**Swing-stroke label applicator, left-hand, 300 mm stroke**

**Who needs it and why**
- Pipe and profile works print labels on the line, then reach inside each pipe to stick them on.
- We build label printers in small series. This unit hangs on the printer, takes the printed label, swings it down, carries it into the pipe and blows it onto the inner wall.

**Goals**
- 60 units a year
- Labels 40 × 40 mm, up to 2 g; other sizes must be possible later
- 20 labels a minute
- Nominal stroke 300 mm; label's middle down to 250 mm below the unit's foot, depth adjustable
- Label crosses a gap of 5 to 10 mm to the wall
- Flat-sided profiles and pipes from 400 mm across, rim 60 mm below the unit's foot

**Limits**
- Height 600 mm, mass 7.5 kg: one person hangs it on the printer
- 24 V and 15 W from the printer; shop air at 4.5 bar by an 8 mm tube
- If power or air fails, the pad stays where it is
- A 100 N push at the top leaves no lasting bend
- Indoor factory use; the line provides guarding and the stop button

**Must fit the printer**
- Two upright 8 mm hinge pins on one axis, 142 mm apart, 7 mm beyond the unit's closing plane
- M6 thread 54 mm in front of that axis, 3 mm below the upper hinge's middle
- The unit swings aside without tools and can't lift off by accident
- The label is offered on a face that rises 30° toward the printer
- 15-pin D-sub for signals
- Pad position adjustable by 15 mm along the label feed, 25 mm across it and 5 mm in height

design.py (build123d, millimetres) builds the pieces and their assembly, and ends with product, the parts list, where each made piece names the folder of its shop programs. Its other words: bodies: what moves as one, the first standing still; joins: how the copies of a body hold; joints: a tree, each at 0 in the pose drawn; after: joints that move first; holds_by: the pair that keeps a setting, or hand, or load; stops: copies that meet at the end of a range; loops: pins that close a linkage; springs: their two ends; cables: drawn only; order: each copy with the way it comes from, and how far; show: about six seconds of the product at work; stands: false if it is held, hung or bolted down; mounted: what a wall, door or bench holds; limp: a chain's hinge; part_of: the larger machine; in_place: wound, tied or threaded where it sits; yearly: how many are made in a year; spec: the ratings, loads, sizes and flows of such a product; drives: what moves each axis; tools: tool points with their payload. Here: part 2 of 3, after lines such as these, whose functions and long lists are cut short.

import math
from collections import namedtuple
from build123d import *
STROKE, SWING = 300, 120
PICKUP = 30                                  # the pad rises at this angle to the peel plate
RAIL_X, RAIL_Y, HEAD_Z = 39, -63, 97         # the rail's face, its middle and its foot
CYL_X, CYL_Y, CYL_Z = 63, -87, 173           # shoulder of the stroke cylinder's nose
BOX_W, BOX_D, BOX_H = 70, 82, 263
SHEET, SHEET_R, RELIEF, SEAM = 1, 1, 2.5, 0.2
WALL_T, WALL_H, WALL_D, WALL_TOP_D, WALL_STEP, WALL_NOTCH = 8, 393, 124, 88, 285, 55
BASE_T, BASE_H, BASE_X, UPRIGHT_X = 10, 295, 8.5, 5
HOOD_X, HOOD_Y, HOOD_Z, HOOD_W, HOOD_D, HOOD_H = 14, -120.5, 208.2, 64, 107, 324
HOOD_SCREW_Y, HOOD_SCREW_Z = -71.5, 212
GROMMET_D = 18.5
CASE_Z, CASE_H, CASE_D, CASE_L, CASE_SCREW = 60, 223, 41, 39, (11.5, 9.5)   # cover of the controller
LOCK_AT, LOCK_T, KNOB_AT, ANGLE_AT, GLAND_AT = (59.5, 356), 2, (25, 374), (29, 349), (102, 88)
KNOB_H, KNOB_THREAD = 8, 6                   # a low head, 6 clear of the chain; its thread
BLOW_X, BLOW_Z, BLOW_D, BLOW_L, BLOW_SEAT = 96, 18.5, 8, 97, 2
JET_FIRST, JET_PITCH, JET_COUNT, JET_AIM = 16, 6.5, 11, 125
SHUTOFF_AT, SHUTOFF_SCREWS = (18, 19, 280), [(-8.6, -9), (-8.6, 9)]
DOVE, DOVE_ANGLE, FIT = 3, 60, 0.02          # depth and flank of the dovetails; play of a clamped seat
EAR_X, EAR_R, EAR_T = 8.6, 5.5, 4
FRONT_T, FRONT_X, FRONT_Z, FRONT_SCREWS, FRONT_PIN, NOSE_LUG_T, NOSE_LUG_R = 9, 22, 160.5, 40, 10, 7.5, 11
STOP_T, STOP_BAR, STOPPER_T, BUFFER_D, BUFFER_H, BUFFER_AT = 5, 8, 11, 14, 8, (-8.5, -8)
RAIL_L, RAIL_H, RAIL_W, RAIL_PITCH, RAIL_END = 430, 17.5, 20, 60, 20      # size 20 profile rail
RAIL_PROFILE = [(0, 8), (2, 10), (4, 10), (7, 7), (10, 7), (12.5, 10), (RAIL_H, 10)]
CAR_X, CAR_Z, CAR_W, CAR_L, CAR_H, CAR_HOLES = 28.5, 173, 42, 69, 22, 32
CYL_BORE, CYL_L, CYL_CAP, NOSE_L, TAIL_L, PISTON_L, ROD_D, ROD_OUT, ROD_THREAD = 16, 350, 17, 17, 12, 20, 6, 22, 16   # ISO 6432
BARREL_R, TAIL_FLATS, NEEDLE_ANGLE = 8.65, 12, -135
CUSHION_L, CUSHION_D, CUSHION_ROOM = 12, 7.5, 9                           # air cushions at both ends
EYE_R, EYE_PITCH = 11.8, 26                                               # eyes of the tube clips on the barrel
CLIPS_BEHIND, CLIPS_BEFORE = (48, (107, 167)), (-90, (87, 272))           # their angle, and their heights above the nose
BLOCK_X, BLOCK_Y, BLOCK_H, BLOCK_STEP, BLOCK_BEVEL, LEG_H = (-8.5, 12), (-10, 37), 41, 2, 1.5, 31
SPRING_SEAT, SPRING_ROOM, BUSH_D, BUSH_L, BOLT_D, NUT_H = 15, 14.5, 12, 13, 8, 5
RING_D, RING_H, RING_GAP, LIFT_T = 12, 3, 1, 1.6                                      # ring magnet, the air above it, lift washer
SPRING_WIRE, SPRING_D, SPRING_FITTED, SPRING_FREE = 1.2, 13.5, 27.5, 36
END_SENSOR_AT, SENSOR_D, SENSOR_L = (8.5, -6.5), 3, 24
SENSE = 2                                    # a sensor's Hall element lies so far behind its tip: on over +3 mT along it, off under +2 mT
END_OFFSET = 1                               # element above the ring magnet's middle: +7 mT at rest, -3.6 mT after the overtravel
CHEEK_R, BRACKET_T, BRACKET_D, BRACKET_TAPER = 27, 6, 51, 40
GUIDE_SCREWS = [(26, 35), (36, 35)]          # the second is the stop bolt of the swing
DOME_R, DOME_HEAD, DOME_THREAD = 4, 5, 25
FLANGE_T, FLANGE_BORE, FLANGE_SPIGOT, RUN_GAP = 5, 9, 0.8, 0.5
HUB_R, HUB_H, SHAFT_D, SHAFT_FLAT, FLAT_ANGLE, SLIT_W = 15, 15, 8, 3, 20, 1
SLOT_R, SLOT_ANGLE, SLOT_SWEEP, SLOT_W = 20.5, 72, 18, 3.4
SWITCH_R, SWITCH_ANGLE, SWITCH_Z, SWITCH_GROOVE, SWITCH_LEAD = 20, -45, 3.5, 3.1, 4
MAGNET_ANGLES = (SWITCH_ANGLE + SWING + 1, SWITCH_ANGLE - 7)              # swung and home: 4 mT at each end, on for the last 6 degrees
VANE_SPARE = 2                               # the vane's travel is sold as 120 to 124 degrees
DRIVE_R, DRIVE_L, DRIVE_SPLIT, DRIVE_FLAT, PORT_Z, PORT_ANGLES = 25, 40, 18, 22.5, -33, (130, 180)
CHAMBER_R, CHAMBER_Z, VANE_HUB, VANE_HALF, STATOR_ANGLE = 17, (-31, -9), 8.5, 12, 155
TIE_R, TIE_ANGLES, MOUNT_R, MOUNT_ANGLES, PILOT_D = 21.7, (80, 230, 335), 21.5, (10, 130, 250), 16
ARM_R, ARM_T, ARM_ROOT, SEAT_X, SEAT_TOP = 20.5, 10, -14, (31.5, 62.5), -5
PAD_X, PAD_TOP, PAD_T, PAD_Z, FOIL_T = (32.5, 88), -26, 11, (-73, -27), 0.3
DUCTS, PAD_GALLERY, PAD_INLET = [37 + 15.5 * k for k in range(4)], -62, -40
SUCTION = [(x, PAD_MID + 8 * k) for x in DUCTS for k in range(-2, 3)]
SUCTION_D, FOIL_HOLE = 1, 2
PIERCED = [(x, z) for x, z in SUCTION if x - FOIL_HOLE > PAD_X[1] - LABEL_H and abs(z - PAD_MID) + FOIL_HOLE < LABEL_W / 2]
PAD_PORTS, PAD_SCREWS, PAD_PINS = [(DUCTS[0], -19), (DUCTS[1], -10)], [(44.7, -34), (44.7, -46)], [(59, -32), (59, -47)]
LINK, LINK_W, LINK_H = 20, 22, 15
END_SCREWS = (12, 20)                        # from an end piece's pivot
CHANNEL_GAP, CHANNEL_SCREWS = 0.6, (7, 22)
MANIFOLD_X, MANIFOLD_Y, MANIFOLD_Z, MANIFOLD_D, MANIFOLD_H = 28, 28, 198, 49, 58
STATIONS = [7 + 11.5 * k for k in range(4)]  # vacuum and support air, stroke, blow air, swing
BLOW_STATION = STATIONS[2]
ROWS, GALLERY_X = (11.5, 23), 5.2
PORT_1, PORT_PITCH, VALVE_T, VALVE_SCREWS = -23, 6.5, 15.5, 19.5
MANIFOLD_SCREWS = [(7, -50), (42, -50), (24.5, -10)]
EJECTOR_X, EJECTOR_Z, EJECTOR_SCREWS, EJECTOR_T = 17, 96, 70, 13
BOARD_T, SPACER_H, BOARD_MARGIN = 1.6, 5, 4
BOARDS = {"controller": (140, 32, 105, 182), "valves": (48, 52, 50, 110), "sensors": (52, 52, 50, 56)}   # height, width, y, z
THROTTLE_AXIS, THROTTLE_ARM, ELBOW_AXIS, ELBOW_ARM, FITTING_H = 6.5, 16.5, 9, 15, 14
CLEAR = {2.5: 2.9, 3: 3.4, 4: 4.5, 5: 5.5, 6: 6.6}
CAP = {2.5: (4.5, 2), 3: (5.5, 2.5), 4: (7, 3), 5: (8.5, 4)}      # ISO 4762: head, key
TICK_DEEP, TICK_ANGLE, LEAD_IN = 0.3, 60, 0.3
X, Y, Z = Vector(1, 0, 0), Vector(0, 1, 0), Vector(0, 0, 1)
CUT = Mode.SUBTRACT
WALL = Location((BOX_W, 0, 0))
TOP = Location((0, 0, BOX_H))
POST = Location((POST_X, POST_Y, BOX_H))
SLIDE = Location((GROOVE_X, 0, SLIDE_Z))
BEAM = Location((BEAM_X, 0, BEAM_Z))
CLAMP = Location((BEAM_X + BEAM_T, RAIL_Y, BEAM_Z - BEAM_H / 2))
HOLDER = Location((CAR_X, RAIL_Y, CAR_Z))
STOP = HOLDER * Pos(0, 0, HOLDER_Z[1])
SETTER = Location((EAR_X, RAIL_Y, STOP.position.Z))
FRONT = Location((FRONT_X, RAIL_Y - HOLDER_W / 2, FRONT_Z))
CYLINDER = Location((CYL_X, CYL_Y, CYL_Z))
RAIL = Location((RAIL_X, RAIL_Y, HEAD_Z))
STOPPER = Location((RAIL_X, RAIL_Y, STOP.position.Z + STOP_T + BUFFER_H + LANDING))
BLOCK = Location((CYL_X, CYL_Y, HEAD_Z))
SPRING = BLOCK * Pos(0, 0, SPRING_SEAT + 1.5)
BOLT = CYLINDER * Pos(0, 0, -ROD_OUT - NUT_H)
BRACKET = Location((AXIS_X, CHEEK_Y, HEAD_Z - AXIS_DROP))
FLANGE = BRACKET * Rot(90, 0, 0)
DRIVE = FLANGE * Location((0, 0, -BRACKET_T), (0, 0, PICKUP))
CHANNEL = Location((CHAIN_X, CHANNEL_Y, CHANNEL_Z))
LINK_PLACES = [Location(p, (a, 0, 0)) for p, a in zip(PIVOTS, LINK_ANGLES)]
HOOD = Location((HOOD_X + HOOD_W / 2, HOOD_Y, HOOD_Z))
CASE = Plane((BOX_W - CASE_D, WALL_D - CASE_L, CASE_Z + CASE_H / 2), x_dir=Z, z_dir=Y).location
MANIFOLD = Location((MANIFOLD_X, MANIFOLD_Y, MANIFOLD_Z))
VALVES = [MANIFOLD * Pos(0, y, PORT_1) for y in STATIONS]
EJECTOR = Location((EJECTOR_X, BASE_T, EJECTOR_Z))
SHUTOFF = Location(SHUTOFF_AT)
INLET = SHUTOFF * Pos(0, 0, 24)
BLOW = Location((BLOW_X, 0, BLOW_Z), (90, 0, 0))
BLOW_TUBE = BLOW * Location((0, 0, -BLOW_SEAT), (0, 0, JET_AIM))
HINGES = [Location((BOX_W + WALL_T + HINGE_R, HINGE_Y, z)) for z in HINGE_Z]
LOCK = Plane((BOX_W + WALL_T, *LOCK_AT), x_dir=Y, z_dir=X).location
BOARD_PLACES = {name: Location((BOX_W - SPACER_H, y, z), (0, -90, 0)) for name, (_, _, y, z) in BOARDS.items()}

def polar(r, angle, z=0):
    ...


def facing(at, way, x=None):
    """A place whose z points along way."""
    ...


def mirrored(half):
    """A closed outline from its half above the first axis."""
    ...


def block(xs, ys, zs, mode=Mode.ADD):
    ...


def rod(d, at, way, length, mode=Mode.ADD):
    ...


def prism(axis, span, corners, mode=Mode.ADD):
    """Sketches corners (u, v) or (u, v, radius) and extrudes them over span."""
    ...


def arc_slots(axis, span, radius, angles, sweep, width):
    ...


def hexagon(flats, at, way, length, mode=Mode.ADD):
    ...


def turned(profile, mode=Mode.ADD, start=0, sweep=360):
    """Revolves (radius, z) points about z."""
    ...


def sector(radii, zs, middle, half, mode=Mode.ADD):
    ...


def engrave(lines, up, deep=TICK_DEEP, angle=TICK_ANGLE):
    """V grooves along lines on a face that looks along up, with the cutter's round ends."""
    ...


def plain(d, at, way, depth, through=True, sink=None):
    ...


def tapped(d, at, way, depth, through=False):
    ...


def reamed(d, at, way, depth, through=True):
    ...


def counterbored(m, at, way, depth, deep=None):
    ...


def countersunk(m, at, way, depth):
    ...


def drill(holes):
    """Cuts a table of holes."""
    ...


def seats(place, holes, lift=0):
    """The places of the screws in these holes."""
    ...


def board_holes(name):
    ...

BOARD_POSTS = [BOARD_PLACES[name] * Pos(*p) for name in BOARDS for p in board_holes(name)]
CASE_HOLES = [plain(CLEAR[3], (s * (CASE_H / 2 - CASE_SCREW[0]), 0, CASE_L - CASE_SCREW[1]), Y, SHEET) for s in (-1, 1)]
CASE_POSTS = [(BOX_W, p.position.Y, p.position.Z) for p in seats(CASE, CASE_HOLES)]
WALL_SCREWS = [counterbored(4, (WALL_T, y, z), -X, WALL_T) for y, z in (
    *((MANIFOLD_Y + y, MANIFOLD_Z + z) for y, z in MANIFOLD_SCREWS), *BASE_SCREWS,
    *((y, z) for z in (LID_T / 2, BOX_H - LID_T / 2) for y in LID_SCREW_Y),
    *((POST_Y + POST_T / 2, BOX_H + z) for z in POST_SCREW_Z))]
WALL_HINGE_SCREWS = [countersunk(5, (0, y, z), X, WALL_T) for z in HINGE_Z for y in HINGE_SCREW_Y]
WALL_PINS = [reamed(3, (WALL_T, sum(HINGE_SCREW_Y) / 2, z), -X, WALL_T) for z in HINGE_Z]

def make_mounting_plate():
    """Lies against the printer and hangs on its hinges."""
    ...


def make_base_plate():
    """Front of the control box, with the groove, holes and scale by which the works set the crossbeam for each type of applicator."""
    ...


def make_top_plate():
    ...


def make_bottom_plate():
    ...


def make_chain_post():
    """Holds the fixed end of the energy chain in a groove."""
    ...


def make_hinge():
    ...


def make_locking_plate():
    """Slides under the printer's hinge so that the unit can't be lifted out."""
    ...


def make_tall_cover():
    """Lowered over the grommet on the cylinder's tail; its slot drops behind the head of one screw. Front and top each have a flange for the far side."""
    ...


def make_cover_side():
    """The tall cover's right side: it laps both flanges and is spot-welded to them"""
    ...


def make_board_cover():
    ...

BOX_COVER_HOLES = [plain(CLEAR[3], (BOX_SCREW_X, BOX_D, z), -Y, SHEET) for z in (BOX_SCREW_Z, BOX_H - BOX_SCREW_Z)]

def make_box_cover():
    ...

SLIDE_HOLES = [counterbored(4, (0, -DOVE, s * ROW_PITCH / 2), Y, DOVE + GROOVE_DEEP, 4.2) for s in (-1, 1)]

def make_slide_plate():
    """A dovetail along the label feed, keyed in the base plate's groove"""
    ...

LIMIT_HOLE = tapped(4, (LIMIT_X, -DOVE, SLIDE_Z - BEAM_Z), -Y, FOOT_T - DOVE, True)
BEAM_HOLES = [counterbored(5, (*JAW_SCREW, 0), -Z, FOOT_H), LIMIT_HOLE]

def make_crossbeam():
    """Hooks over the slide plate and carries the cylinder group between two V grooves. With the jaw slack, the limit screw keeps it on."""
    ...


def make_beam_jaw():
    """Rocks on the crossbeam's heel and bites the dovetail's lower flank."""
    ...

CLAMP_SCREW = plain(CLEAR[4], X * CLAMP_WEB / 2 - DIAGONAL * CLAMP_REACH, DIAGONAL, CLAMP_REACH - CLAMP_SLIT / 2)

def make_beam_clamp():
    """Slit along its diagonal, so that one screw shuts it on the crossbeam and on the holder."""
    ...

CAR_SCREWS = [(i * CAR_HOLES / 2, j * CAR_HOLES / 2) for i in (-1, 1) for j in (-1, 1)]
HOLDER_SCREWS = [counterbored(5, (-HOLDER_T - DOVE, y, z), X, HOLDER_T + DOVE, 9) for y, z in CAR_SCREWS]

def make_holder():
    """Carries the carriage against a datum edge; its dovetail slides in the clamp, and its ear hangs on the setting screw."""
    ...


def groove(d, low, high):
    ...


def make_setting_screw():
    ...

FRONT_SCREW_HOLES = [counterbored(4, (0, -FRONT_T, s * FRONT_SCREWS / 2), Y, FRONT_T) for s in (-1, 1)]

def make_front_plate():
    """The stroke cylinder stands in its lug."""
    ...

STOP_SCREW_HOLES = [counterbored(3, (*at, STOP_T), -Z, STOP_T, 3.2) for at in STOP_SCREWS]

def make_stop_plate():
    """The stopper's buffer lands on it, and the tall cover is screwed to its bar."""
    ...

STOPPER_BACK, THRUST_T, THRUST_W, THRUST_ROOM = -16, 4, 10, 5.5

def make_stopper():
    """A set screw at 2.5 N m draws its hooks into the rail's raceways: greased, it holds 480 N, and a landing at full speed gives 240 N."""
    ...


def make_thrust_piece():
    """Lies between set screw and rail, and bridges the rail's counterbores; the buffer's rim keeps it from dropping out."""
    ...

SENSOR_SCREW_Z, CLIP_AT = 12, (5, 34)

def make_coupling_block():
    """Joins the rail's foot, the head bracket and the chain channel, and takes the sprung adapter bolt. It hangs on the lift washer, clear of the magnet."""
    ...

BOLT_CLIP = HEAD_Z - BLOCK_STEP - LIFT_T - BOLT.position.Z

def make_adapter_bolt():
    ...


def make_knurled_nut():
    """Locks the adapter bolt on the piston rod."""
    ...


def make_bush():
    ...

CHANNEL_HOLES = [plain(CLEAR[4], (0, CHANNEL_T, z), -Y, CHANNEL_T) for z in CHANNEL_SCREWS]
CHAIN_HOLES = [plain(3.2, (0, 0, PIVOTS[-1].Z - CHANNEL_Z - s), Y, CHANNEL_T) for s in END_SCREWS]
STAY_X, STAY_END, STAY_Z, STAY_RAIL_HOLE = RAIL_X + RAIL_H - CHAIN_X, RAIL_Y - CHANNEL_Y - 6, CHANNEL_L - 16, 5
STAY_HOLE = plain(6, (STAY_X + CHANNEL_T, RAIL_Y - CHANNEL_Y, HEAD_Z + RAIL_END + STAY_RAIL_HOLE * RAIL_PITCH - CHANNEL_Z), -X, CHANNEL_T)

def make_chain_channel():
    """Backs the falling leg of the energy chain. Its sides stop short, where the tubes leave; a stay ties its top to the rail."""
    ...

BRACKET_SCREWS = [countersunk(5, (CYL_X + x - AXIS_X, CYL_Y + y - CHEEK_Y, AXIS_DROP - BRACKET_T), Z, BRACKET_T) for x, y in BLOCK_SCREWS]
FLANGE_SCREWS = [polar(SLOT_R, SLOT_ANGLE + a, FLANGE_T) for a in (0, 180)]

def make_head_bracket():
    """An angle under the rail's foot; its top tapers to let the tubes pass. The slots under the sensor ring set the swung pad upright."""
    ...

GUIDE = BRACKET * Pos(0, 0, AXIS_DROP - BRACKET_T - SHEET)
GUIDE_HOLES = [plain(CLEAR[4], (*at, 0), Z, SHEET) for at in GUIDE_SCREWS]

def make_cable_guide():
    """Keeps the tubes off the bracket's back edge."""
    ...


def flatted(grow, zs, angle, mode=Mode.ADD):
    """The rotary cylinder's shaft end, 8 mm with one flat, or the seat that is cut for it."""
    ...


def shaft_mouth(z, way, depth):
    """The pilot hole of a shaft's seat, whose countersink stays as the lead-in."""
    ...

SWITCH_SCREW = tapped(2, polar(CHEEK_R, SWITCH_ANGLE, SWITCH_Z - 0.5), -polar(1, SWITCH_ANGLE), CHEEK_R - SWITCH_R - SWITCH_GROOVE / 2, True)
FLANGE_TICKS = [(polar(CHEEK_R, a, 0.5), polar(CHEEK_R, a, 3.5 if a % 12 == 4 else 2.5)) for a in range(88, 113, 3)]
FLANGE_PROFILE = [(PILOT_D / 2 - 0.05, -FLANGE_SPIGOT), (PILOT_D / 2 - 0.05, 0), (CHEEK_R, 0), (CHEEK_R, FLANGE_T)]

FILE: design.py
def make_sensor_ring():
    """Holds the swing sensor beside the magnet hub; its slots trim the switching point."""
    with BuildPart() as p:
        turned([(FLANGE_BORE / 2, -FLANGE_SPIGOT), *FLANGE_PROFILE, (FLANGE_BORE / 2, FLANGE_T)])
        arc_slots("z", (0, FLANGE_T), SLOT_R, (SLOT_ANGLE, SLOT_ANGLE + 180), SLOT_SWEEP, SLOT_W)
        with BuildSketch(Plane.XY.offset(SWITCH_Z - SENSOR_D / 2)):
            with PolarLocations(SWITCH_R, 1, SWITCH_ANGLE):
                Rectangle(SWITCH_GROOVE, 2 * CHEEK_R)
        extrude(amount=FLANGE_T, mode=CUT)
        drill([SWITCH_SCREW])
        engrave(FLANGE_TICKS, Y)
    return p.part


HUB_BACK = FLANGE_T + RUN_GAP
HUB_PROFILE = [(HUB_R, HUB_BACK), (HUB_R, HUB_H - 0.5), (HUB_R - 0.5, HUB_H)]
PINCH_WAY, PINCH_AT = -polar(1, FLAT_ANGLE), polar(6.8, FLAT_ANGLE - 90, (HUB_BACK + HUB_H) / 2)
PINCH_SCREW = counterbored(3, PINCH_AT + PINCH_WAY * HUB_R, -PINCH_WAY, HUB_R - SLIT_W / 2, HUB_R - 4)
PINCH_HOLES = [PINCH_SCREW, tapped(3, PINCH_AT - PINCH_WAY * SLIT_W / 2, -PINCH_WAY, 6.5)]
MAGNET_SEATS = [plain(4.1, polar(HUB_R, a, HUB_BACK + 3), -polar(1, a), 3.1, False) for a in MAGNET_ANGLES]
HUB_MOUTH = shaft_mouth(HUB_BACK, Z, HUB_H - HUB_BACK)


def make_magnet_hub():
    """Clamped on the shaft's front end, with a magnet for each end of the swing. The sensor's signal must drop and come again:
    after swinging out that frees the stroke, after swinging home it frees the printer."""
    with BuildPart() as p:
        turned([(0, HUB_BACK), *HUB_PROFILE, (0, HUB_H)])
        flatted(FIT / 2, (0, HUB_H), FLAT_ANGLE, CUT)
        with BuildSketch():
            with PolarLocations(HUB_R / 2 + 1, 1, FLAT_ANGLE - 90):
                Rectangle(HUB_R, SLIT_W)
        extrude(amount=HUB_H, mode=CUT)
        drill([HUB_MOUTH, *PINCH_HOLES, *MAGNET_SEATS])
    return p.part


REAR_BOSS = 2
ARM_FRONT = -DRIVE_L - REAR_BOSS - RUN_GAP
ARM_BACK = ARM_FRONT - ARM_T
ARM_SCREW = counterbored(4, (-ARM_R, 11, ARM_BACK + ARM_T / 2), X, ARM_R - SLIT_W / 2, ARM_R - 9)
SEAT_SCREWS = [counterbored(4, (x, SEAT_TOP, z), -Y, SEAT_TOP - PAD_TOP, 7.5) for x, z in PAD_SCREWS]
PAD_HOLDER_DUCTS = [plain(4.2, (x, y, ARM_BACK), Z, PAD_INLET - ARM_BACK + 2, False) for x, y in PAD_PORTS]
PAD_HOLDER_HOLES = [ARM_SCREW, tapped(4, ARM_SCREW.at + X * (ARM_R + SLIT_W / 2), X, 8), *SEAT_SCREWS, shaft_mouth(ARM_FRONT, -Z, ARM_T),
                    *(tapped(5, (x, y, ARM_BACK), Z, 5.5) for x, y in PAD_PORTS),
                    *(plain(3, (x, PAD_TOP, PAD_INLET), Y, y - PAD_TOP, False, (6.3, 0.8)) for x, y in PAD_PORTS),
                    *(reamed(3, (x, PAD_TOP, z), Y, 4.5, False) for x, z in PAD_PINS)]


def make_pad_holder():
    """Clamped on the flat of the shaft's rear end; leads vacuum and blow air into the pad."""
    with BuildPart() as p:
        rod(2 * ARM_R, (0, 0, ARM_BACK), Z, ARM_T)
        low, high = polar(ARM_R, -100), polar(ARM_R, 35)
        prism("z", (ARM_BACK, ARM_FRONT), [(low.X, low.Y), (SEAT_X[0] - 2, PAD_TOP, 8), (SEAT_X[1], PAD_TOP), (SEAT_X[1], SEAT_TOP),
                                           (SEAT_X[0] - 5, SEAT_TOP, 8), (high.X, high.Y)])
        block(SEAT_X, (PAD_TOP, SEAT_TOP), (ARM_BACK, PAD_Z[1]))
        flatted(FIT / 2, (ARM_BACK, ARM_FRONT), 0, CUT)
        block((-SLIT_W / 2, SLIT_W / 2), (ARM_ROOT, ARM_R), (ARM_BACK, ARM_FRONT), CUT)
        drill(PAD_HOLDER_DUCTS)
        drill(PAD_HOLDER_HOLES)
    return p.part


DUCT_Y = PAD_TOP - PAD_T + 4                 # near the face, so that the 1 mm holes stay short
PAD_MOUTHS = [*(((x, DUCT_Y, z), way, (PAD_Z[1] - PAD_Z[0]) / 2) for z, way in zip(PAD_Z, (Z, -Z)) for x in DUCTS),
              *(((x, DUCT_Y, PAD_GALLERY), way, (PAD_X[1] - PAD_X[0]) / 2) for x, way in zip(PAD_X, (X, -X)))]
PAD_DUCTS = [plain(4.2, at, way, deep + 0.5, False) for at, way, deep in PAD_MOUTHS]
PAD_PLUGS = [tapped(5, at, way, 5.5) for at, way, _ in PAD_MOUTHS]
PAD_HOLES = [*(plain(SUCTION_D, (x, PAD_TOP - PAD_T, z), Y, 2.5) for x, z in SUCTION),
             *(plain(3, (x, PAD_TOP, PAD_INLET), -Y, PAD_TOP - DUCT_Y - 1) for x, _ in PAD_PORTS),
             *(tapped(4, (x, PAD_TOP, z), -Y, PAD_T, True) for x, z in PAD_SCREWS),
             *(reamed(3, (x, PAD_TOP, z), -Y, 4.5, False) for x, z in PAD_PINS)]


def make_pad():
    """Blow pad: four cross ducts and a gallery, all plugged, feed the holes in its face."""
    with BuildPart() as p:
        block(PAD_X, (PAD_TOP - PAD_T, PAD_TOP), PAD_Z)
        for holes in (PAD_DUCTS, PAD_PLUGS, PAD_HOLES):
            drill(holes)
    return p.part


FOIL = DRIVE * Location((0, PAD_TOP - PAD_T, 0), (90, 0, 0))


def make_slide_foil():
    """Self-adhesive film with a non-stick face, pierced only under the label: it shuts the pad's other holes."""
    with BuildPart() as p:
        block(PAD_X, PAD_Z, (0, FOIL_T))
        with Locations(*PIERCED):
            Hole(FOIL_HOLE / 2)
    return p.part


# ================================================================== air
COLLAR_H = 7
ADAPTER_PROFILE = [(5.7, -BASE_T), (6.02, 1 - BASE_T), (6.02, 0), (7.5, 0), (7.5, COLLAR_H - 0.5), (7, COLLAR_H)]
ADAPTER_SCREW = tapped(3, (0, -7.5, COLLAR_H / 2), Y, 3.9, True)


def make_tube_adapter():
    """Pressed into the base plate's lug; the blow tube turns in it and is locked by a set screw."""
    with BuildPart() as p:
        turned([(2.5, -BASE_T), *ADAPTER_PROFILE, (BLOW_D / 2 + 0.05, COLLAR_H), (BLOW_D / 2 + 0.05, -BLOW_SEAT - 0.8), (2.5, -BLOW_SEAT - 0.8)])
        drill([ADAPTER_SCREW])
    return p.part


BLOW_BORE, BLOW_THREAD, BLOW_PLUG, BLOW_KNURL = 4, 5, 8, 9
JETS = [plain(1, (BLOW_D / 2, 0, JET_FIRST + JET_PITCH * k), -X, 2.5) for k in range(JET_COUNT)]


def make_blow_tube():
    r = BLOW_D / 2
    with BuildPart() as p:
        turned([(BLOW_BORE / 2, 0), (r - LEAD_IN, 0), (r, LEAD_IN), (r, BLOW_L - LEAD_IN), (r - LEAD_IN, BLOW_L), (BLOW_BORE / 2, BLOW_L)])
        drill([*JETS, tapped(BLOW_THREAD, (0, 0, BLOW_L), -Z, BLOW_PLUG)])
    return p.part


# For each valve, the ports that feed the near and the far row of outlets: 4 is +1, 1 is 0, 2 is -1.
# The blow valve's exhaust port 5 is left undrilled, so that at rest it shuts the blow line and keeps the pad's vacuum.
FEEDS = [(1, -1), (1, -1), (1, 0), (1, -1)]
OUTLETS = [tapped(5, (x, y, 0), -Z, 5.5) for y in STATIONS for x in ROWS]
GALLERIES = [tapped(7, (GALLERY_X, 0, PORT_1 + 2 * k * PORT_PITCH), Y, 5) for k in (-1, 0, 1)]
MANIFOLD_DUCTS = [
    *(plain(5, g.at, Y, STATIONS[-1] + 2, False) for g in GALLERIES),
    *(plain(4.2, (x, y, 0), -Z, 1 - PORT_1 - k * PORT_PITCH, False) for y, feeds in zip(STATIONS, FEEDS) for x, k in zip(ROWS, feeds)),
    *(plain(3.3, (0, y, PORT_1 + k * PORT_PITCH), X, deep, False) for y, feeds in zip(STATIONS, FEEDS)
      for k, deep in {-2: GALLERY_X, 0: GALLERY_X, 2: GALLERY_X, **dict(zip(feeds, ROWS))}.items() if (y, k) != (BLOW_STATION, 2))]
MANIFOLD_HOLES = [*OUTLETS, *GALLERIES, *(tapped(2.5, (0, y, PORT_1 + s * VALVE_SCREWS), X, 5.5) for y in STATIONS for s in (-1, 1)),
                  *(tapped(4, (BOX_W - MANIFOLD_X, y, z), -X, 10) for y, z in MANIFOLD_SCREWS)]


def make_manifold():
    """Sub-base of the four valves, with one supply and two exhaust galleries."""
    with BuildPart() as p:
        block((0, BOX_W - MANIFOLD_X), (0, MANIFOLD_D), (-MANIFOLD_H, 0))
        drill(MANIFOLD_DUCTS)
        drill(MANIFOLD_HOLES)
    return p.part


def board(name):
    with BuildPart() as p:
        with BuildSketch():
            Rectangle(*BOARDS[name][:2])
            with Locations(*board_holes(name)):
                Circle(1.6, mode=CUT)
        extrude(amount=BOARD_T)
    return p.part


def make_controller_board():
    return board("controller")


def make_valve_board():
    return board("valves")


def make_sensor_board():
    return board("sensors")


# ================================================================== bought units
RAIL_HOLES = [plain(6, (0, 0, z), X, RAIL_H, sink=(9.5, 8.5)) for z in range(RAIL_END, RAIL_L, RAIL_PITCH)]


def make_rail():
    with BuildPart() as p:
        prism("z", (0, RAIL_L), mirrored(RAIL_PROFILE))
        chamfer(p.edges().group_by(Axis.Z)[0] + p.edges().group_by(Axis.Z)[-1], LEAD_IN)
        drill(RAIL_HOLES)
    return p.part


def make_carriage():
    lift = RAIL_X - CAR_X
    with BuildPart() as p:
        block((0, CAR_H), (-CAR_W / 2, CAR_W / 2), (-24, 24))
        block((0.5, CAR_H), (0.5 - CAR_W / 2, CAR_W / 2 - 0.5), (-CAR_L / 2, CAR_L / 2))      # ball returns and wipers
        prism("z", (-CAR_L, CAR_L), mirrored([(lift + x - 0.05 * (x == 0), y + 0.05) for x, y in RAIL_PROFILE]), CUT)
        drill([tapped(5, (0, y, z), X, 7) for y, z in CAR_SCREWS])
    return p.part


CYL_PORTS = (7, CYL_L - 6.5)
PISTON_Z = CYL_CAP + STROKE


def make_cylinder():
    """Its cushions, each set by a needle beside the port, brake 400 mm/s at 7 m/s2: the head lifts off its washer only at 17."""
    top, end, gland = PISTON_Z + PISTON_L, CYL_L + TAIL_L, ROD_D / 2 + 0.03
    needle = polar(1, NEEDLE_ANGLE)
    with BuildPart() as p:
        turned([(gland, -NOSE_L), (8, -NOSE_L), (8, 0), (10, 0), (10, CYL_CAP), (BARREL_R, CYL_CAP), (BARREL_R, top), (10, top), (10, CYL_L), (8, CYL_L),
                (8, end - 1), (7, end), (0, end), (0, top), (CYL_BORE / 2, top), (CYL_BORE / 2, CYL_CAP), (gland, CYL_CAP)])
        block((-10, 10), (-12, -9), (0, CYL_L), CUT)
        for s in (-1, 1):
            block((s * TAIL_FLATS / 2, s * 10), (-10, 10), (CYL_L, end), CUT)
        rod(6, (-10, 0, CYL_L + 5), X, 20, CUT)
        for z, cap, s in zip(CYL_PORTS, (CYL_CAP, top), (-1, 1)):
            rod(5, (0, -9, z), Y, 6, CUT)
            rod(CUSHION_D + 0.06, (0, 0, cap), s * Z, 1.5, CUT)
            rod(CUSHION_ROOM, (0, 0, cap + s * 1.5), s * Z, CUSHION_L - 1, CUT)
            rod(1, needle * 6 + Z * cap, s * Z, 5.5, CUT)
            rod(1.4, (0, 0, cap + s * 4.5), needle, 7, CUT)
            rod(4.5, needle * 9 + Z * (cap + s * 4.5), needle, 2, CUT)
            with Locations(facing(needle * 9 + Z * (cap + s * 4.5), needle, Z)):
                Box(0.7, 3.4, 1.6, mode=CUT)
    return p.part


def make_piston_rod():
    r, z = CYL_BORE / 2 - 0.05, PISTON_Z
    with BuildPart() as p:
        rod(ROD_D, (0, 0, -ROD_OUT - ROD_THREAD), Z, z + ROD_OUT + ROD_THREAD)
        rod(2 * r, (0, 0, z), Z, PISTON_L)
        rod(CUSHION_D, (0, 0, z - CUSHION_L), Z, PISTON_L + 2 * CUSHION_L)
        for low, high in ((2, 5), (8, 12), (15, 18)):                       # seal, magnet, seal
            groove(11, z + low, z + high)
    return p.part


HOME_SENSOR = CYLINDER * Location((0, 0, PISTON_Z + 2), (0, 0, -135))


def make_sensor_clamp():
    with BuildPart() as p:
        sector((BARREL_R, BARREL_R + 1.6), (-10, 10), -45, 75)
        block((8, 13), (-3.5, 3.5), (-10, 10))
        block((-3.5, 3.5), (-15, -8), (-6, 6))
        rod(5, (3.5, -12.3, 0), X, 2)
        hexagon(2, (5.5, -12.3, 0), -X, 1.5, CUT)
        Hole(BARREL_R)
        rod(SENSOR_D, (10.5, 0, -10), Z, 20, CUT)
    return p.part


def make_sensor_strap():
    with BuildPart() as p:
        sector((BARREL_R, BARREL_R + 1), (-10, 10), 135, 105)
    return p.part


TUBE_CLIPS = [CYLINDER * Location((0, 0, z), (0, 0, a)) for a, heights in (CLIPS_BEHIND, CLIPS_BEFORE) for z in heights]


def make_tube_clip():
    """Springs over the barrel and holds three tubes against it, clear of rail, chain channel and cover."""
    with BuildPart() as p:
        sector((BARREL_R - 0.1, BARREL_R + 1.2), (-4, 4), 0, 120)
        with PolarLocations(EYE_R, 3, -EYE_PITCH, 3 * EYE_PITCH):
            Cylinder(3, 8)
            Cylinder(2, 8, mode=CUT)
            with Locations((2, 0)):
                Box(3, 3.2, 8, mode=CUT)
    return p.part


def make_grommet():
    """Caps the cylinder's tail; the tall cover rests on its shoulder and is located by its crown."""
    shoulder, r, top = HOOD_Z + HOOD_H - SHEET - CYL_Z - CYL_L, GROMMET_D / 2, TAIL_L + 1.2
    with BuildPart() as p:
        turned([(8, 0), (11, 0), (11, shoulder), (r, shoulder), (r, top - 1.5), (r - 0.8, top), (0, top), (0, TAIL_L), (7, TAIL_L), (8, TAIL_L - 1)])
    return p.part


DRIVE_THREADS = [*(tapped(3, polar(TIE_R, a, -DRIVE_SPLIT), Z, 9) for a in TIE_ANGLES), *(tapped(4, polar(MOUNT_R, a), -Z, 7.5) for a in MOUNT_ANGLES)]


def make_drive_front():
    """Front half of the rotary cylinder's housing, with its pilot and three threads on a 43 mm circle."""
    z = CHAMBER_Z[1]
    with BuildPart() as p:
        turned([(4.05, 5), (PILOT_D / 2 - FIT, 5), (PILOT_D / 2 - FIT, 0), (DRIVE_R - 0.5, 0), (DRIVE_R, -0.5),
                (DRIVE_R, 0.3 - DRIVE_SPLIT), (DRIVE_R - 0.3, -DRIVE_SPLIT),
                (19.2, -DRIVE_SPLIT), (19.2, 0.8 - DRIVE_SPLIT), (17.8, 0.8 - DRIVE_SPLIT), (17.8, -DRIVE_SPLIT), (CHAMBER_R, -DRIVE_SPLIT),
                (CHAMBER_R, z), (8, z), (8, z + 5), (7, z + 5), (7, z + 5.3), (5.25, z + 5.3), (5.25, z + 7.3), (4.05, z + 7.3)])
        drill(DRIVE_THREADS)
    return p.part


TIE_HOLES = [plain(CLEAR[3], polar(TIE_R, a, -DRIVE_L), Z, DRIVE_L - DRIVE_SPLIT, sink=(5.8, 4)) for a in TIE_ANGLES]
DRIVE_PORTS = [tapped(5, polar(DRIVE_FLAT, a, PORT_Z), -polar(1, a), 4.5, True) for a in PORT_ANGLES]


def make_drive_rear():
    """Rear half of the housing, with the two ports and a notch for each tie bolt's head."""
    z = CHAMBER_Z[0]
    with BuildPart() as p:
        turned([(4.05, -DRIVE_L - REAR_BOSS), (8, -DRIVE_L - REAR_BOSS), (8, -DRIVE_L), (DRIVE_R - 0.5, -DRIVE_L), (DRIVE_R, 0.5 - DRIVE_L),
                (DRIVE_R, -DRIVE_SPLIT - 0.3), (DRIVE_R - 0.3, -DRIVE_SPLIT), (CHAMBER_R, -DRIVE_SPLIT), (CHAMBER_R, z), (8, z), (8, z - 5),
                (7, z - 5), (7, z - 5.3), (5.25, z - 5.3), (5.25, z - 7.3), (4.05, z - 7.3)])
        with Locations((0, 0, PORT_Z)), Locations(*(Rot(0, 0, a) for a in PORT_ANGLES)), Locations((DRIVE_FLAT + 5, 0)):
            Box(10, 30, 14, mode=CUT)
        with Locations((0, 0, -DRIVE_L)), Locations(*(Rot(0, 0, a) for a in TIE_ANGLES)), Locations((DRIVE_R, 0)):
            Box(13.4, 7, 8, mode=CUT)
        drill(TIE_HOLES + DRIVE_PORTS)
        for a in PORT_ANGLES:
            rod(2.5, polar(12, a, PORT_Z), polar(1, a), 8, CUT)
            rod(2.4, polar(13.5, a, PORT_Z), Z, 3, CUT)
    return p.part


STATOR_HALF = 180 - (SWING + VANE_SPARE) / 2 - VANE_HALF
VANE_ANGLE = STATOR_ANGLE - STATOR_HALF - VANE_HALF - VANE_SPARE


def make_stator():
    """Parts the two chambers and stops the vane; a channel leads from each port to its end."""
    with BuildPart() as p:
        sector((VANE_HUB + 0.05, CHAMBER_R), CHAMBER_Z, STATOR_ANGLE, STATOR_HALF)
        for s in (-1, 1):
            sector((12, 15), (CHAMBER_Z[0], CHAMBER_Z[0] + 2), STATOR_ANGLE + s * 65, 47, CUT)
    return p.part


def vane_blade(half, inset, mode=Mode.ADD):
    sector((VANE_HUB, CHAMBER_R - inset), (CHAMBER_Z[0] + inset, CHAMBER_Z[1] - inset), VANE_ANGLE, half, mode)


def make_vane_seal():
    with BuildPart() as p:
        vane_blade(4, 0)
        vane_blade(5, 2, CUT)
    return p.part


def make_vane_shaft():
    low, high = CHAMBER_Z
    with BuildPart() as p:
        turned([(0, ARM_FRONT), (4, ARM_FRONT), (4, low), (5.2, low), (5.2, low + 0.1), (VANE_HUB, low + 0.1), (VANE_HUB, high - 0.1),
                (5.2, high - 0.1), (5.2, high), (4, high), (4, BRACKET_T + HUB_BACK), (0, BRACKET_T + HUB_BACK)])
        flatted(0, (BRACKET_T + HUB_BACK, BRACKET_T + HUB_H), FLAT_ANGLE - PICKUP)
        flatted(0, (ARM_BACK, ARM_FRONT), 0)
        chamfer(p.edges().group_by(Axis.Z)[0] + p.edges().group_by(Axis.Z)[-1], LEAD_IN)
        vane_blade(VANE_HALF, 0.1)
        add(make_vane_seal(), mode=CUT)
    return p.part


DOME_Z = GUIDE_SCREWS[1][0] * math.tan(math.radians(PICKUP)) + (SEAT_TOP + DOME_R) / math.cos(math.radians(PICKUP))


def make_stop_bolt():
    """The pad holder comes home against its urethane dome: it sets the pad's angle to the peel plate."""
    with BuildPart() as p:
        Sphere(DOME_R, arc_size2=0, align=(Align.CENTER, Align.CENTER, Align.MAX))
        rod(2 * DOME_R, (0, 0, 0), Z, 2)
        hexagon(7, (0, 0, 2), Z, DOME_HEAD - 2)
        rod(4, (0, 0, DOME_HEAD), Z, DOME_THREAD)
    return p.part


def make_throttle():
    """Banjo throttle: M5 stud down, slotted needle up, push-in socket along x."""
    with BuildPart() as p:
        Box(10, 10, 13, align=(Align.CENTER, Align.CENTER, Align.MIN))
        fillet(p.edges().filter_by(Axis.Z), 3.4)
        rod(5, (0, 0, 0), -Z, 3.5)
        hexagon(8, (0, 0, 13), Z, 3)
        rod(5, (0, 0, 16), Z, 2)
        block((-3, 3), (-0.4, 0.4), (16.8, 18), CUT)
        rod(9.4, (0, 0, THROTTLE_AXIS), X, 10.5)
        rod(8, (0, 0, THROTTLE_AXIS), X, THROTTLE_ARM - 1.5)
        rod(4, (-1.5, 0, THROTTLE_AXIS), X, THROTTLE_ARM, CUT)
        rod(2, (0, 0, THROTTLE_AXIS), -Z, 12, CUT)
    return p.part


def make_fitting():
    with BuildPart() as p:
        turned([(1.25, -3.5), (2.5, -3.5), (2.5, 0), (4, 0), (4, FITTING_H - 2.5), (3, FITTING_H - 2.5), (3, FITTING_H - 1.2), (4.3, FITTING_H - 1.2),
                (4.3, FITTING_H), (2, FITTING_H), (2, 2), (1.25, 2)])
    return p.part


def elbow(thread, tube):
    """Push-in elbow: stud down, socket along x."""
    with BuildPart() as p:
        rod(thread, (0, 0, 0), -Z, 3.5)
        hexagon(tube + 4, (0, 0, 0), Z, 3)
        rod(tube + 3.6, (0, 0, 3), Z, ELBOW_AXIS + tube / 2 - 1.5)
        rod(tube + 4.4, (0, 0, ELBOW_AXIS), X, ELBOW_ARM)
        rod(tube, (-1.5, 0, ELBOW_AXIS), X, ELBOW_ARM + 2, CUT)
        rod(thread - 2.5, (0, 0, ELBOW_AXIS), -Z, 14, CUT)
    return p.part


def make_exhaust_silencer():
    with BuildPart() as p:
        rod(7, (0, 0, 0), -Z, 3.5)
        hexagon(9, (0, 0, 0), Z, 3)
        rod(4.5, (0, 0, 1.5), -Z, 5, CUT)
    return p.part


VALVE_HOLES = [plain(CLEAR[2.5], (-VALVE_T, 0, s * VALVE_SCREWS), X, VALVE_T) for s in (-1, 1)]
VALVE_PLUG = (-8, 0, -58)


def solenoid_valve(coils):
    """The pilots and coils lie at one end and share a plug."""
    with BuildPart() as p:
        block((-VALVE_T, 0), (-5, 5), (-24, 23))
        block((-VALVE_T - 2, -0.5), (-5, 5), (-52, -24))                    # pilot and coil
        block((-12, -4), (-3.5, 3.5), (VALVE_PLUG[2], -52))                 # keyed plug
        for k in range(coils):
            rod(4, (-VALVE_T - 2, 0, -29 - 7 * k), -X, 1)                   # hand override
        drill(VALVE_HOLES + [plain(3.3, (0, 0, k * PORT_PITCH), -X, 6) for k in range(-2, 3)])
        rod(5, (-7, 0, -15), Z, 30, CUT)
    return p.part


EJECTOR_HOLES = [plain(CLEAR[4], (0, EJECTOR_T, s * EJECTOR_SCREWS / 2), -Y, EJECTOR_T) for s in (-1, 1)]
EJECTOR_IN, EJECTOR_PORTS = (-8, 7, 42), [(-8, EJECTOR_T + 8, z) for z in (-2, -18)]


def make_ejector():
    """Air comes in at the top and leaves by the silencer below; two vacuum sockets look backward."""
    with BuildPart() as p:
        block((-13, 5), (0, EJECTOR_T), (-40, 40))
        rod(8, EJECTOR_IN, -Z, 5)
        rod(10, (*EJECTOR_IN[:2], -40), -Z, 28)
        rod(4, EJECTOR_IN, -Z, 105, CUT)
        for at in EJECTOR_PORTS:
            rod(8, at, -Y, 8)
            rod(3.9, at, -Y, 14, CUT)
        drill(EJECTOR_HOLES)
    return p.part


SHUTOFF_HOLES = [plain(3.2, (x, 9, z), -Y, 18) for x, z in SHUTOFF_SCREWS]


def make_shutoff_valve():
    with BuildPart() as p:
        prism("y", (-9, 9), mirrored([(-12, 12.5, 3), (10, 12.5, 3)]))
        rod(13, (0, 0, -30), Z, 49)
        hexagon(13, (0, 0, 19), Z, 5)
        Hole(2)
        rod(9.73, (0, 0, 24), -Z, 7.5, CUT)                                  # G1/8
        rod(6, (0, 0, -30), Z, 12, CUT)
        rod(8.1, (-12, 0, 0), X, 18.1, CUT)
        drill(SHUTOFF_HOLES)
    return p.part


def make_shutoff_knob():
    """Along z; the plug's cross hole is open when the wing stands upright."""
    with BuildPart() as p:
        rod(17, (0, 0, 12.1), Z, 6)
        with Locations((0, 0, 15.1)), PolarLocations(8.7, 24):
            Cylinder(0.6, 6, mode=CUT)
        prism("z", (18, 29), mirrored([(-8, 2.2, 1), (8, 2.2, 1)]))
        rod(8, (0, 0, -6), Z, 19)
        rod(4, (-5, 0, 0), X, 10, CUT)
    return p.part


INLET_AXIS, INLET_ARM = 26, 24


def make_inlet_nipple():
    with BuildPart() as p:
        hexagon(13, (0, 0, 0), Z, 11)
        rod(9.73, (0, 0, 0), -Z, 6)
        rod(8, (0, 0, 11), Z, 7)
        Hole(3)
    return p.part


def make_inlet_elbow():
    with BuildPart() as p:
        with BuildLine(Plane.YZ):
            path = FilletPolyline((0, 11), (0, INLET_AXIS), (INLET_ARM, INLET_AXIS), radius=6.2)
        with BuildSketch(Plane.XY.offset(11)):
            Circle(6)
            Circle(4, mode=CUT)
        sweep(path=path)
        for at, way, length in (((0, 0, 11), Z, 8), ((0, 9, INLET_AXIS), Y, INLET_ARM - 9)):
            rod(14, at, way, length)
            rod(8, at, way, length, CUT)
    return p.part


def link_fork(s):
    """Outer cheek of a chain link, with the hole of the pivot at the origin."""
    w, r = LINK_W / 2, LINK_H / 2
    rod(LINK_H, (s * w, 0, 0), -s * X, 1.4)
    prism("x", sorted((s * (w - 1.4), s * w)), [(-r, 0), (r, 0), (r, LINK - 0.4), (-r, LINK - 7)])
    rod(LINK_H + 0.6, (s * w, 0, LINK), -s * X, 1.4, CUT)
    rod(6, (s * w, 0, 0), -s * X, 1.4, CUT)


def link_tongue(s, z, length):
    """Inner cheek, with the pin of the pivot at z."""
    w, r = LINK_W / 2, LINK_H / 2
    rod(LINK_H, (s * (w - 3), 0, z), s * X, 1.4)
    block((s * (w - 3), s * (w - 1.6)), (-r, r), (z - length, z))
    rod(5.8, (s * (w - 3), 0, z), s * X, 2.8)


def make_chain_link():
    w, r = LINK_W / 2, LINK_H / 2
    with BuildPart() as p:
        block((3.2 - w, w - 3.2), (r - 1.5, r), (3, LINK - 3))
        for y in (r - 1.5, -r):
            block((-w + 2, w - 2), (y, y + 1.5), (8, 12))
        block((3.2 - w, w - 3.2), (-r, 1.5 - r), (6, LINK - 6))
        for s in (-1, 1):
            block((s * (w - 3), s * w), (-r, r), (8, 12))
            link_fork(s)
            link_tongue(s, LINK, 10)
    return p.part


END_SEAT = 4.7
FIXED_END_HOLES = [countersunk(3, (0, -END_SEAT, -s), -Y, LINK_H / 2 - END_SEAT) for s in END_SCREWS]
MOVING_END_HOLES = [countersunk(3, (0, END_SEAT, s), Y, LINK_H / 2 + CHANNEL_GAP - END_SEAT)._replace(d=3.2) for s in END_SCREWS]


def make_fixed_end():
    w, r = LINK_W / 2, LINK_H / 2
    with BuildPart() as p:
        block((-w, w), (-r, -END_SEAT), (-25, -8))
        for s in (-1, 1):
            prism("x", sorted((s * (w - 3), s * w)), [(-r, -8), (-r, -25), (-END_SEAT, -25), (r, -11), (r, -8)])
            link_tongue(s, 0, 10)
        drill(FIXED_END_HOLES)
    return p.part


def make_moving_end():
    w, r = LINK_W / 2, LINK_H / 2
    with BuildPart() as p:
        block((3.2 - w, w - 3.2), (END_SEAT, r + CHANNEL_GAP), (8, 25))
        block((-w, w), (END_SEAT, r), (8, 12))
        for s in (-1, 1):
            link_fork(s)
        drill(MOVING_END_HOLES)
    return p.part


def make_star_knob():
    """Its shank is relieved behind the M6 thread: it screws right out of the printer with the unit shut, and stays in the plate."""
    tip, h = -WALL_T - KNOB_THREAD, KNOB_H
    with BuildPart() as p:
        turned([(0, tip), (2.4, tip), (3, tip + 0.6), (3, -WALL_T), (2.25, -WALL_T), (2.25, 0), (6, 0), (6, 1.5), (14, 2.5), (14, h - 1.5), (10, h),
                (6.5, h), (6.2, h - 0.4), (0, h - 0.4)])
        with Locations((0, 0, h / 2)), PolarLocations(19.5, 4, 45):
            Cylinder(9, h, mode=CUT)
    return p.part


def make_printer_plug():
    """D-sub 15 in its hood; the pins look along z."""
    with BuildPart() as p:
        prism("y", (-7.5, 7.5), [(-20, 0), (-20, -14), (-7, -34), (7, -34), (20, -14), (20, 0)])
        prism("z", (0, 6), [(-11.9, -4.2, 2), (11.9, -4.2, 2), (13.3, 4.2, 2), (-13.3, 4.2, 2)])
    return p.part


def make_gland():
    with BuildPart() as p:
        turned([(0, -8), (6, -8), (6, 5.5), (8.4, 5.5), (8.4, 16), (6, 22), (0, 22)])
        hexagon(15, (0, 0, 0), Z, 3.5)
        Hole(3)
    return p.part


def make_cable_clip():
    with BuildPart() as p:
        block((0, 1), (-3, 3), (-3.5, 10))
        rod(4, (-0.5, -3, 11), Y, 6)
        rod(2.2, (-0.5, -3, 11), Y, 6, CUT)
        rod(3.2, (0, 0, 0), X, 1, CUT)
    return p.part


def make_buffer():
    with BuildPart() as p:
        turned([(0, -BUFFER_H), (BUFFER_D / 2 - 0.5, -BUFFER_H), (BUFFER_D / 2, 0.5 - BUFFER_H), (BUFFER_D / 2, 0), (2, 0), (2, 5), (0, 5)])
    return p.part


def make_pillar():
    with BuildPart() as p:
        hexagon(5.5, (0, 0, 0), Z, CASE_D - SHEET)
        rod(3, (0, 0, 0), -Z, 6)
        rod(3, (0, 0, CASE_D - SHEET), -Z, 8, CUT)
    return p.part


# ================================================================== standard parts
def screw(d, length, head, key, top):
    with BuildPart() as p:
        turned([(0, -length), (0.38 * d, -length), (d / 2, 0.12 * d - length), *head, (0, top)])
        hexagon(key, (0, 0, top), -Z, 0.4 * d, CUT)
    return p.part


def cap_screw(d, length):
    r = CAP[d][0] / 2
    return screw(d, length, [(d / 2, 0), (r, 0), (r, 0.9 * d), (0.9 * r, d)], CAP[d][1], d)


def button_screw(d, length):
    return screw(d, length, [(d / 2, 0), (0.95 * d, 0), (0.95 * d, 0.08 * d), (0.8 * d, 0.32 * d), (0.45 * d, 0.55 * d)], 0.5 * d + 0.5, 0.55 * d)


def flat_screw(d, length):
    return screw(d, length, [(d / 2, -0.62 * d), (1.12 * d, 0)], 0.5 * d + 0.5, 0)


def set_screw(d, length):
    return screw(d, length, [(d / 2, 0)], d / 2, 0)


def nut(d, flats, height):
    with BuildPart() as p:
        hexagon(flats, (0, 0, 0), Z, height)
        Hole(d / 2)
    return p.part


def ring(bore, d, height):
    with BuildPart() as p:
        turned([(bore / 2, 0), (d / 2, 0), (d / 2, height), (bore / 2, height)])
    return p.part


def o_ring(bore, cord):
    with BuildPart() as p:
        Torus((bore + cord) / 2, cord / 2)
    return p.part


def e_ring(bore, d, height):
    with BuildPart() as p:
        add(ring(bore, d, height))
        prism("z", (0, height), mirrored([(0, 0.4 * bore), (d, 0.45 * bore)]), CUT)
    return p.part


def pin(d, length):
    with BuildPart() as p:
        rod(d, (0, 0, 0), Z, length)
        chamfer(p.edges().filter_by(GeomType.CIRCLE), 0.2)
    return p.part


# ================================================================== fittings, tubes and leads
THROTTLES = [*(CYLINDER * facing((0, -9, z), -Y, way) for z, way in zip(CYL_PORTS, (Z, -Z))),
             *(DRIVE * facing(polar(DRIVE_FLAT, a, PORT_Z), polar(1, a), polar(1, a - 90, lean)) for a, lean in zip(PORT_ANGLES, (0, 0.8))),
             *(MANIFOLD * Location(hole.at, (0, 0, a)) for hole, a in zip(OUTLETS, (208, -54)))]
FITTINGS = [*seats(MANIFOLD, OUTLETS[2:]), BLOW * facing((0, 0, -BASE_T), -Z)]
PAD_ELBOWS = [DRIVE * facing((x, y, ARM_BACK), -Z, -X) for x, y in PAD_PORTS]
SUPPLY_ELBOW = MANIFOLD * facing(GALLERIES[1].at, -Y, Z)
SENSORS = [HOME_SENSOR * facing((10.5, 0, 10), -Z), BLOCK * Pos(*END_SENSOR_AT, RING_H / 2 - BLOCK_STEP + END_OFFSET - SENSE),
           FLANGE * Rot(0, 0, SWITCH_ANGLE) * facing((SWITCH_R - 0.05, SWITCH_LEAD + SENSE, SWITCH_Z), -Y)]
GLAND = facing((BOX_W + WALL_T, *GLAND_AT), X)
PLUG = facing((121, 102, 165), Z, Y)

if __name__ == "__main__":
    m3x12, m4x12, m3_button, m4_button, m5_flat = cap_screw(3, 12), cap_screw(4, 12), button_screw(3, 6), button_screw(4, 8), flat_screw(5, 16)
    link, throttle, collet, fitting, sensor = make_chain_link(), make_throttle(), ring(4, 10, 1.5), make_fitting(), pin(SENSOR_D, SENSOR_L)

    hinge, spacer, dowel, shim, plug = make_hinge(), ring(3.2, 6, SPACER_H), pin(3, 8), ring(10, 14, 0.5), set_screw(5, 4)
    assembly = Compound(children=[
        WALL * make_mounting_plate(),  # Mounting plate-1
        *[at * hinge for at in HINGES],  # Hinge
        *[at * m5_flat for at in seats(WALL, WALL_HINGE_SCREWS)],  # Hinge screw
        *[at * Pos(0, 0, -3.5) * dowel for at in seats(WALL, WALL_PINS)],  # Hinge dowel
        LOCK * make_locking_plate(),  # Locking plate-1
        LOCK * Pos(0, 0, LOCK_T) * m4_button,  # Locking screw-1
        facing((BOX_W, *KNOB_AT), -X) * make_star_knob(),  # Star knob-1
        facing((BOX_W, *ANGLE_AT), -X) * set_screw(6, 10),  # Angle screw-1
        Location() * make_base_plate(),  # Base plate-1
        TOP * make_top_plate(),  # Top plate-1
        Location() * make_bottom_plate(),  # Bottom plate-1
        POST * make_chain_post(),  # Chain post-1
        *[at * m4x12 for at in seats(WALL, WALL_SCREWS)],  # Frame screw
        Location() * make_box_cover(),  # Box cover-1
        CASE * make_board_cover(),  # Board cover-1
        *[facing(at, -X) * make_pillar() for at in CASE_POSTS],  # Pillar
        *[at * m3_button for at in seats(Location(), BOX_COVER_HOLES) + seats(CASE, CASE_HOLES)],  # Cover screw

        BOARD_PLACES["controller"] * make_controller_board(),  # Controller board-1
        BOARD_PLACES["valves"] * make_valve_board(),  # Valve board-1
        BOARD_PLACES["sensors"] * make_sensor_board(),  # Sensor board-1
        *[at * Pos(0, 0, -SPACER_H) * spacer for at in BOARD_POSTS],  # Board spacer
        *[at * Pos(0, 0, BOARD_T) * m3x12 for at in BOARD_POSTS],  # Board screw
        GLAND * make_gland(),  # Gland-1
        PLUG * make_printer_plug(),  # Printer plug-1

        MANIFOLD * make_manifold(),  # Manifold-1
        VALVES[0] * solenoid_valve(2),  # Double valve-1
        *[at * solenoid_valve(2) for at in VALVES[1::2]],  # Drive valve
        VALVES[2] * solenoid_valve(1),  # Solenoid valve-1
        *[seat * cap_screw(2.5, 20) for at in VALVES for seat in seats(at, VALVE_HOLES)],  # Valve screw
        *[at * make_exhaust_silencer() for at in seats(MANIFOLD, GALLERIES[::2])],  # Silencer
        SUPPLY_ELBOW * elbow(7, 6),  # Supply elbow-1
        *[at * fitting for at in FITTINGS],  # Fitting
        *[at * throttle for at in THROTTLES],  # Throttle
        *[at * facing((THROTTLE_ARM - 1.5, 0, THROTTLE_AXIS), X) * collet for at in THROTTLES],  # Release ring
        EJECTOR * make_ejector(),  # Ejector-1
        *[at * cap_screw(4, 20) for at in seats(EJECTOR, EJECTOR_HOLES)],  # Ejector screw
        SHUTOFF * make_shutoff_valve(),  # Shutoff valve-1
        SHUTOFF * Rot(0, -90, 0) * make_shutoff_knob(),  # Shutoff knob-1
        *[at * cap_screw(3, 25) for at in seats(SHUTOFF, SHUTOFF_HOLES)],  # Shutoff screw
        INLET * make_inlet_nipple(),  # Inlet nipple-1
        INLET * make_inlet_elbow(),  # Inlet elbow-1
        INLET * facing((0, INLET_ARM, INLET_AXIS), Y) * ring(8, 14, 2),  # Inlet ring-1
        BLOW * make_tube_adapter(),  # Tube adapter-1
        BLOW * Pos(0, 0, -BLOW_SEAT - 0.4) * o_ring(5.5, 1),  # Tube seal-1
        BLOW_TUBE * make_blow_tube(),  # Blow tube-1
        BLOW * facing((0, -BLOW_D / 2 - 4, COLLAR_H / 2), -Y) * set_screw(3, 4),  # Tube screw-1
        BLOW_TUBE * Pos(0, 0, BLOW_L) * set_screw(BLOW_THREAD, 6),  # Tube plug-1
        *[BLOW_TUBE * Pos(0, 0, jet.at.Z - 5.5) * ring(BLOW_D - 0.5, 9.5, 11) for jet in JETS[::2]],  # Cover ring

        SLIDE * make_slide_plate(),  # Slide plate-1
        *[at * cap_screw(4, 8) for at in seats(SLIDE, SLIDE_HOLES)],  # Slide screw
        BEAM * make_crossbeam(),  # Crossbeam-1
        BEAM * make_beam_jaw(),  # Beam jaw-1
        *[at * cap_screw(5, 50) for at in seats(BEAM, BEAM_HOLES[:1])],  # Jaw screw
        BEAM * facing(LIMIT_HOLE.at - Y * LIMIT_HOLE.depth, -Y) * cap_screw(4, 16),  # Limit screw-1
        CLAMP * make_beam_clamp(),  # Beam clamp-1
        *[at * cap_screw(4, 35) for at in seats(CLAMP, [CLAMP_SCREW])],  # Clamp screw
        HOLDER * make_holder(),  # Holder-1
        SETTER * make_setting_screw(),  # Setting screw-1
        SETTER * Pos(0, 0, -EAR_T - 0.7) * e_ring(5, 11, 0.7),  # Small E-ring-1
        HOLDER * make_carriage(),  # Carriage-1
        *[at * cap_screw(5, 12) for at in seats(HOLDER, HOLDER_SCREWS)],  # Carriage screw
        STOP * make_stop_plate(),  # Stop plate-1
        *[at * cap_screw(3, 8) for at in seats(STOP, STOP_SCREW_HOLES)],  # Stop plate screw
        FRONT * make_front_plate(),  # Front plate-1
        FRONT * facing((0, 4.5, FRONT_PIN), -Y) * dowel,  # Dowel-1
        *[at * m4x12 for at in seats(FRONT, FRONT_SCREW_HOLES)],  # Front screw
        CYLINDER * make_cylinder(),  # Cylinder-1
        CYLINDER * Pos(0, 0, -NOSE_LUG_T - 8) * nut(16, 19, 8),  # Nose nut-1
        HOME_SENSOR * make_sensor_clamp(),  # Sensor clamp-1
        HOME_SENSOR * make_sensor_strap(),  # Sensor strap-1
        *[at * sensor for at in SENSORS],  # Sensor
        *[at * make_tube_clip() for at in TUBE_CLIPS],  # Tube clip
        CYLINDER * Pos(0, 0, CYL_L) * make_grommet(),  # Grommet-1
        HOOD * make_tall_cover(),  # Tall cover-1
        HOOD * make_cover_side(),  # Cover side-1
        facing((HOOD_X, HOOD_SCREW_Y, HOOD_SCREW_Z), -X) * cap_screw(4, 8),  # Tall cover screw-1

        CYLINDER * make_piston_rod(),  # Piston rod-1
        *[CYLINDER * Pos(0, 0, PISTON_Z + z) * ring(10.6, CYL_BORE + 0.4, 3) for z in (2, 15)],  # Piston seal
        CYLINDER * Pos(0, 0, PISTON_Z + 8) * ring(11, 15.5, 4),  # Piston magnet-1
        BOLT * make_knurled_nut(),  # Knurled nut-1
        BOLT * make_adapter_bolt(),  # Adapter bolt-1
        BLOCK * make_coupling_block(),  # Coupling block-1
        BLOCK * Pos(0, 0, SPRING_SEAT) * make_bush(),  # Bush-1
        BLOCK * Pos(0, 0, SPRING_SEAT + 1) * shim,  # Spring washer-1
        SPRING * ring(SPRING_D - 2 * SPRING_WIRE, SPRING_D, SPRING_FITTED),  # Spring-1
        BLOCK * Pos(0, 0, -BLOCK_STEP) * ring(BOLT_D, RING_D, RING_H),  # Ring magnet-1
        BLOCK * Pos(0, 0, -BLOCK_STEP - LIFT_T) * ring(8.4, 16, LIFT_T),  # Lift washer-1
        BOLT * Pos(0, 0, BOLT_CLIP - 0.9) * Rot(0, 0, 90) * e_ring(7, 14, 0.9),  # Large E-ring-1
        BLOCK * facing((END_SENSOR_AT[0] + SENSOR_D / 2 + 2, END_SENSOR_AT[1], SENSOR_SCREW_Z), X) * set_screw(2, 2),  # End sensor screw-1
        BLOCK * Pos(BLOCK_X[1], *CLIP_AT) * make_cable_clip(),  # Cable clip-1
        BLOCK * facing((BLOCK_X[1] + 1, *CLIP_AT), X) * button_screw(3, 5),  # Clip screw-1
        RAIL * make_rail(),  # Rail-1
        *[at * cap_screw(5, 20) for at in seats(RAIL, RAIL_HOLES[:1])],  # Rail screw
        STOPPER * make_stopper(),  # Stopper-1
        STOPPER * make_thrust_piece(),  # Thrust piece-1
        STOPPER * facing((-THRUST_T - 10, 0, STOPPER_T / 2), -X) * set_screw(5, 10),  # Stopper screw-1
        STOPPER * Pos(*BUFFER_AT) * make_buffer(),  # Buffer-1
        CHANNEL * make_chain_channel(),  # Chain channel-1
        *[at * m4_button for at in seats(CHANNEL, CHANNEL_HOLES)],  # Channel screw
        *[at * cap_screw(5, 16) for at in seats(RAIL, [RAIL_HOLES[STAY_RAIL_HOLE]])],  # Stay screw
        *[at * nut(5, 8, 4.7) for at in seats(CHANNEL, [STAY_HOLE])],  # Stay nut
        LINK_PLACES[0] * make_fixed_end(),  # Fixed chain end-1
        *[at * flat_screw(3, 8) for at in seats(LINK_PLACES[0], FIXED_END_HOLES)],  # Post screw
        *[at * link for at in LINK_PLACES[:-1]],  # Chain link
        LINK_PLACES[-1] * make_moving_end(),  # Moving chain end-1
        *[at * flat_screw(3, 8) for at in seats(LINK_PLACES[-1], MOVING_END_HOLES)],  # Chain screw
        *[at * nut(3, 5.5, 2.4) for at in seats(CHANNEL, CHAIN_HOLES)],  # Chain nut

        BRACKET * make_head_bracket(),  # Head bracket-1
        *[at * m5_flat for at in seats(BRACKET, BRACKET_SCREWS)],  # Bracket screw
        GUIDE * make_cable_guide(),  # Cable guide-1
        *[at * button_screw(4, 6) for at in seats(GUIDE, GUIDE_HOLES[:1])],  # Guide screw
        BRACKET * Pos(*GUIDE_SCREWS[1], DOME_Z) * make_stop_bolt(),  # Stop bolt-1
        *[at * nut(4, 7, 3.2) for at in seats(GUIDE, GUIDE_HOLES[1:])],  # Stop nut
        FLANGE * make_sensor_ring(),  # Sensor ring-1
        FLANGE * make_magnet_hub(),  # Magnet hub-1
        *[FLANGE * Pos(at) * ring(3.2, 7, 0.5) for at in FLANGE_SCREWS],  # Flange washer
        *[FLANGE * Pos(at + Z * 0.5) * cap_screw(3, 10) for at in FLANGE_SCREWS],  # Flange screw
        *[at * cap_screw(3, 10) for at in seats(FLANGE, [PINCH_SCREW])],  # Pinch screw
        FLANGE * facing(polar(SWITCH_R + SENSOR_D / 2 + 3.95, SWITCH_ANGLE, SWITCH_SCREW.at.Z), polar(1, SWITCH_ANGLE)) * set_screw(2, 4),  # Swing sensor screw-1
        DRIVE * make_vane_shaft(),  # Vane shaft-1
        DRIVE * make_vane_seal(),  # Vane seal-1
        *[DRIVE * Pos(0, 0, z) * ring(8, 10.6, 5) for z in (CHAMBER_Z[0] - 5, CHAMBER_Z[1])],  # Bearing inner ring
        *[DRIVE * Pos(0, 0, z) * ring(10.7, 16, 5) for z in (CHAMBER_Z[0] - 5, CHAMBER_Z[1])],  # Bearing outer ring
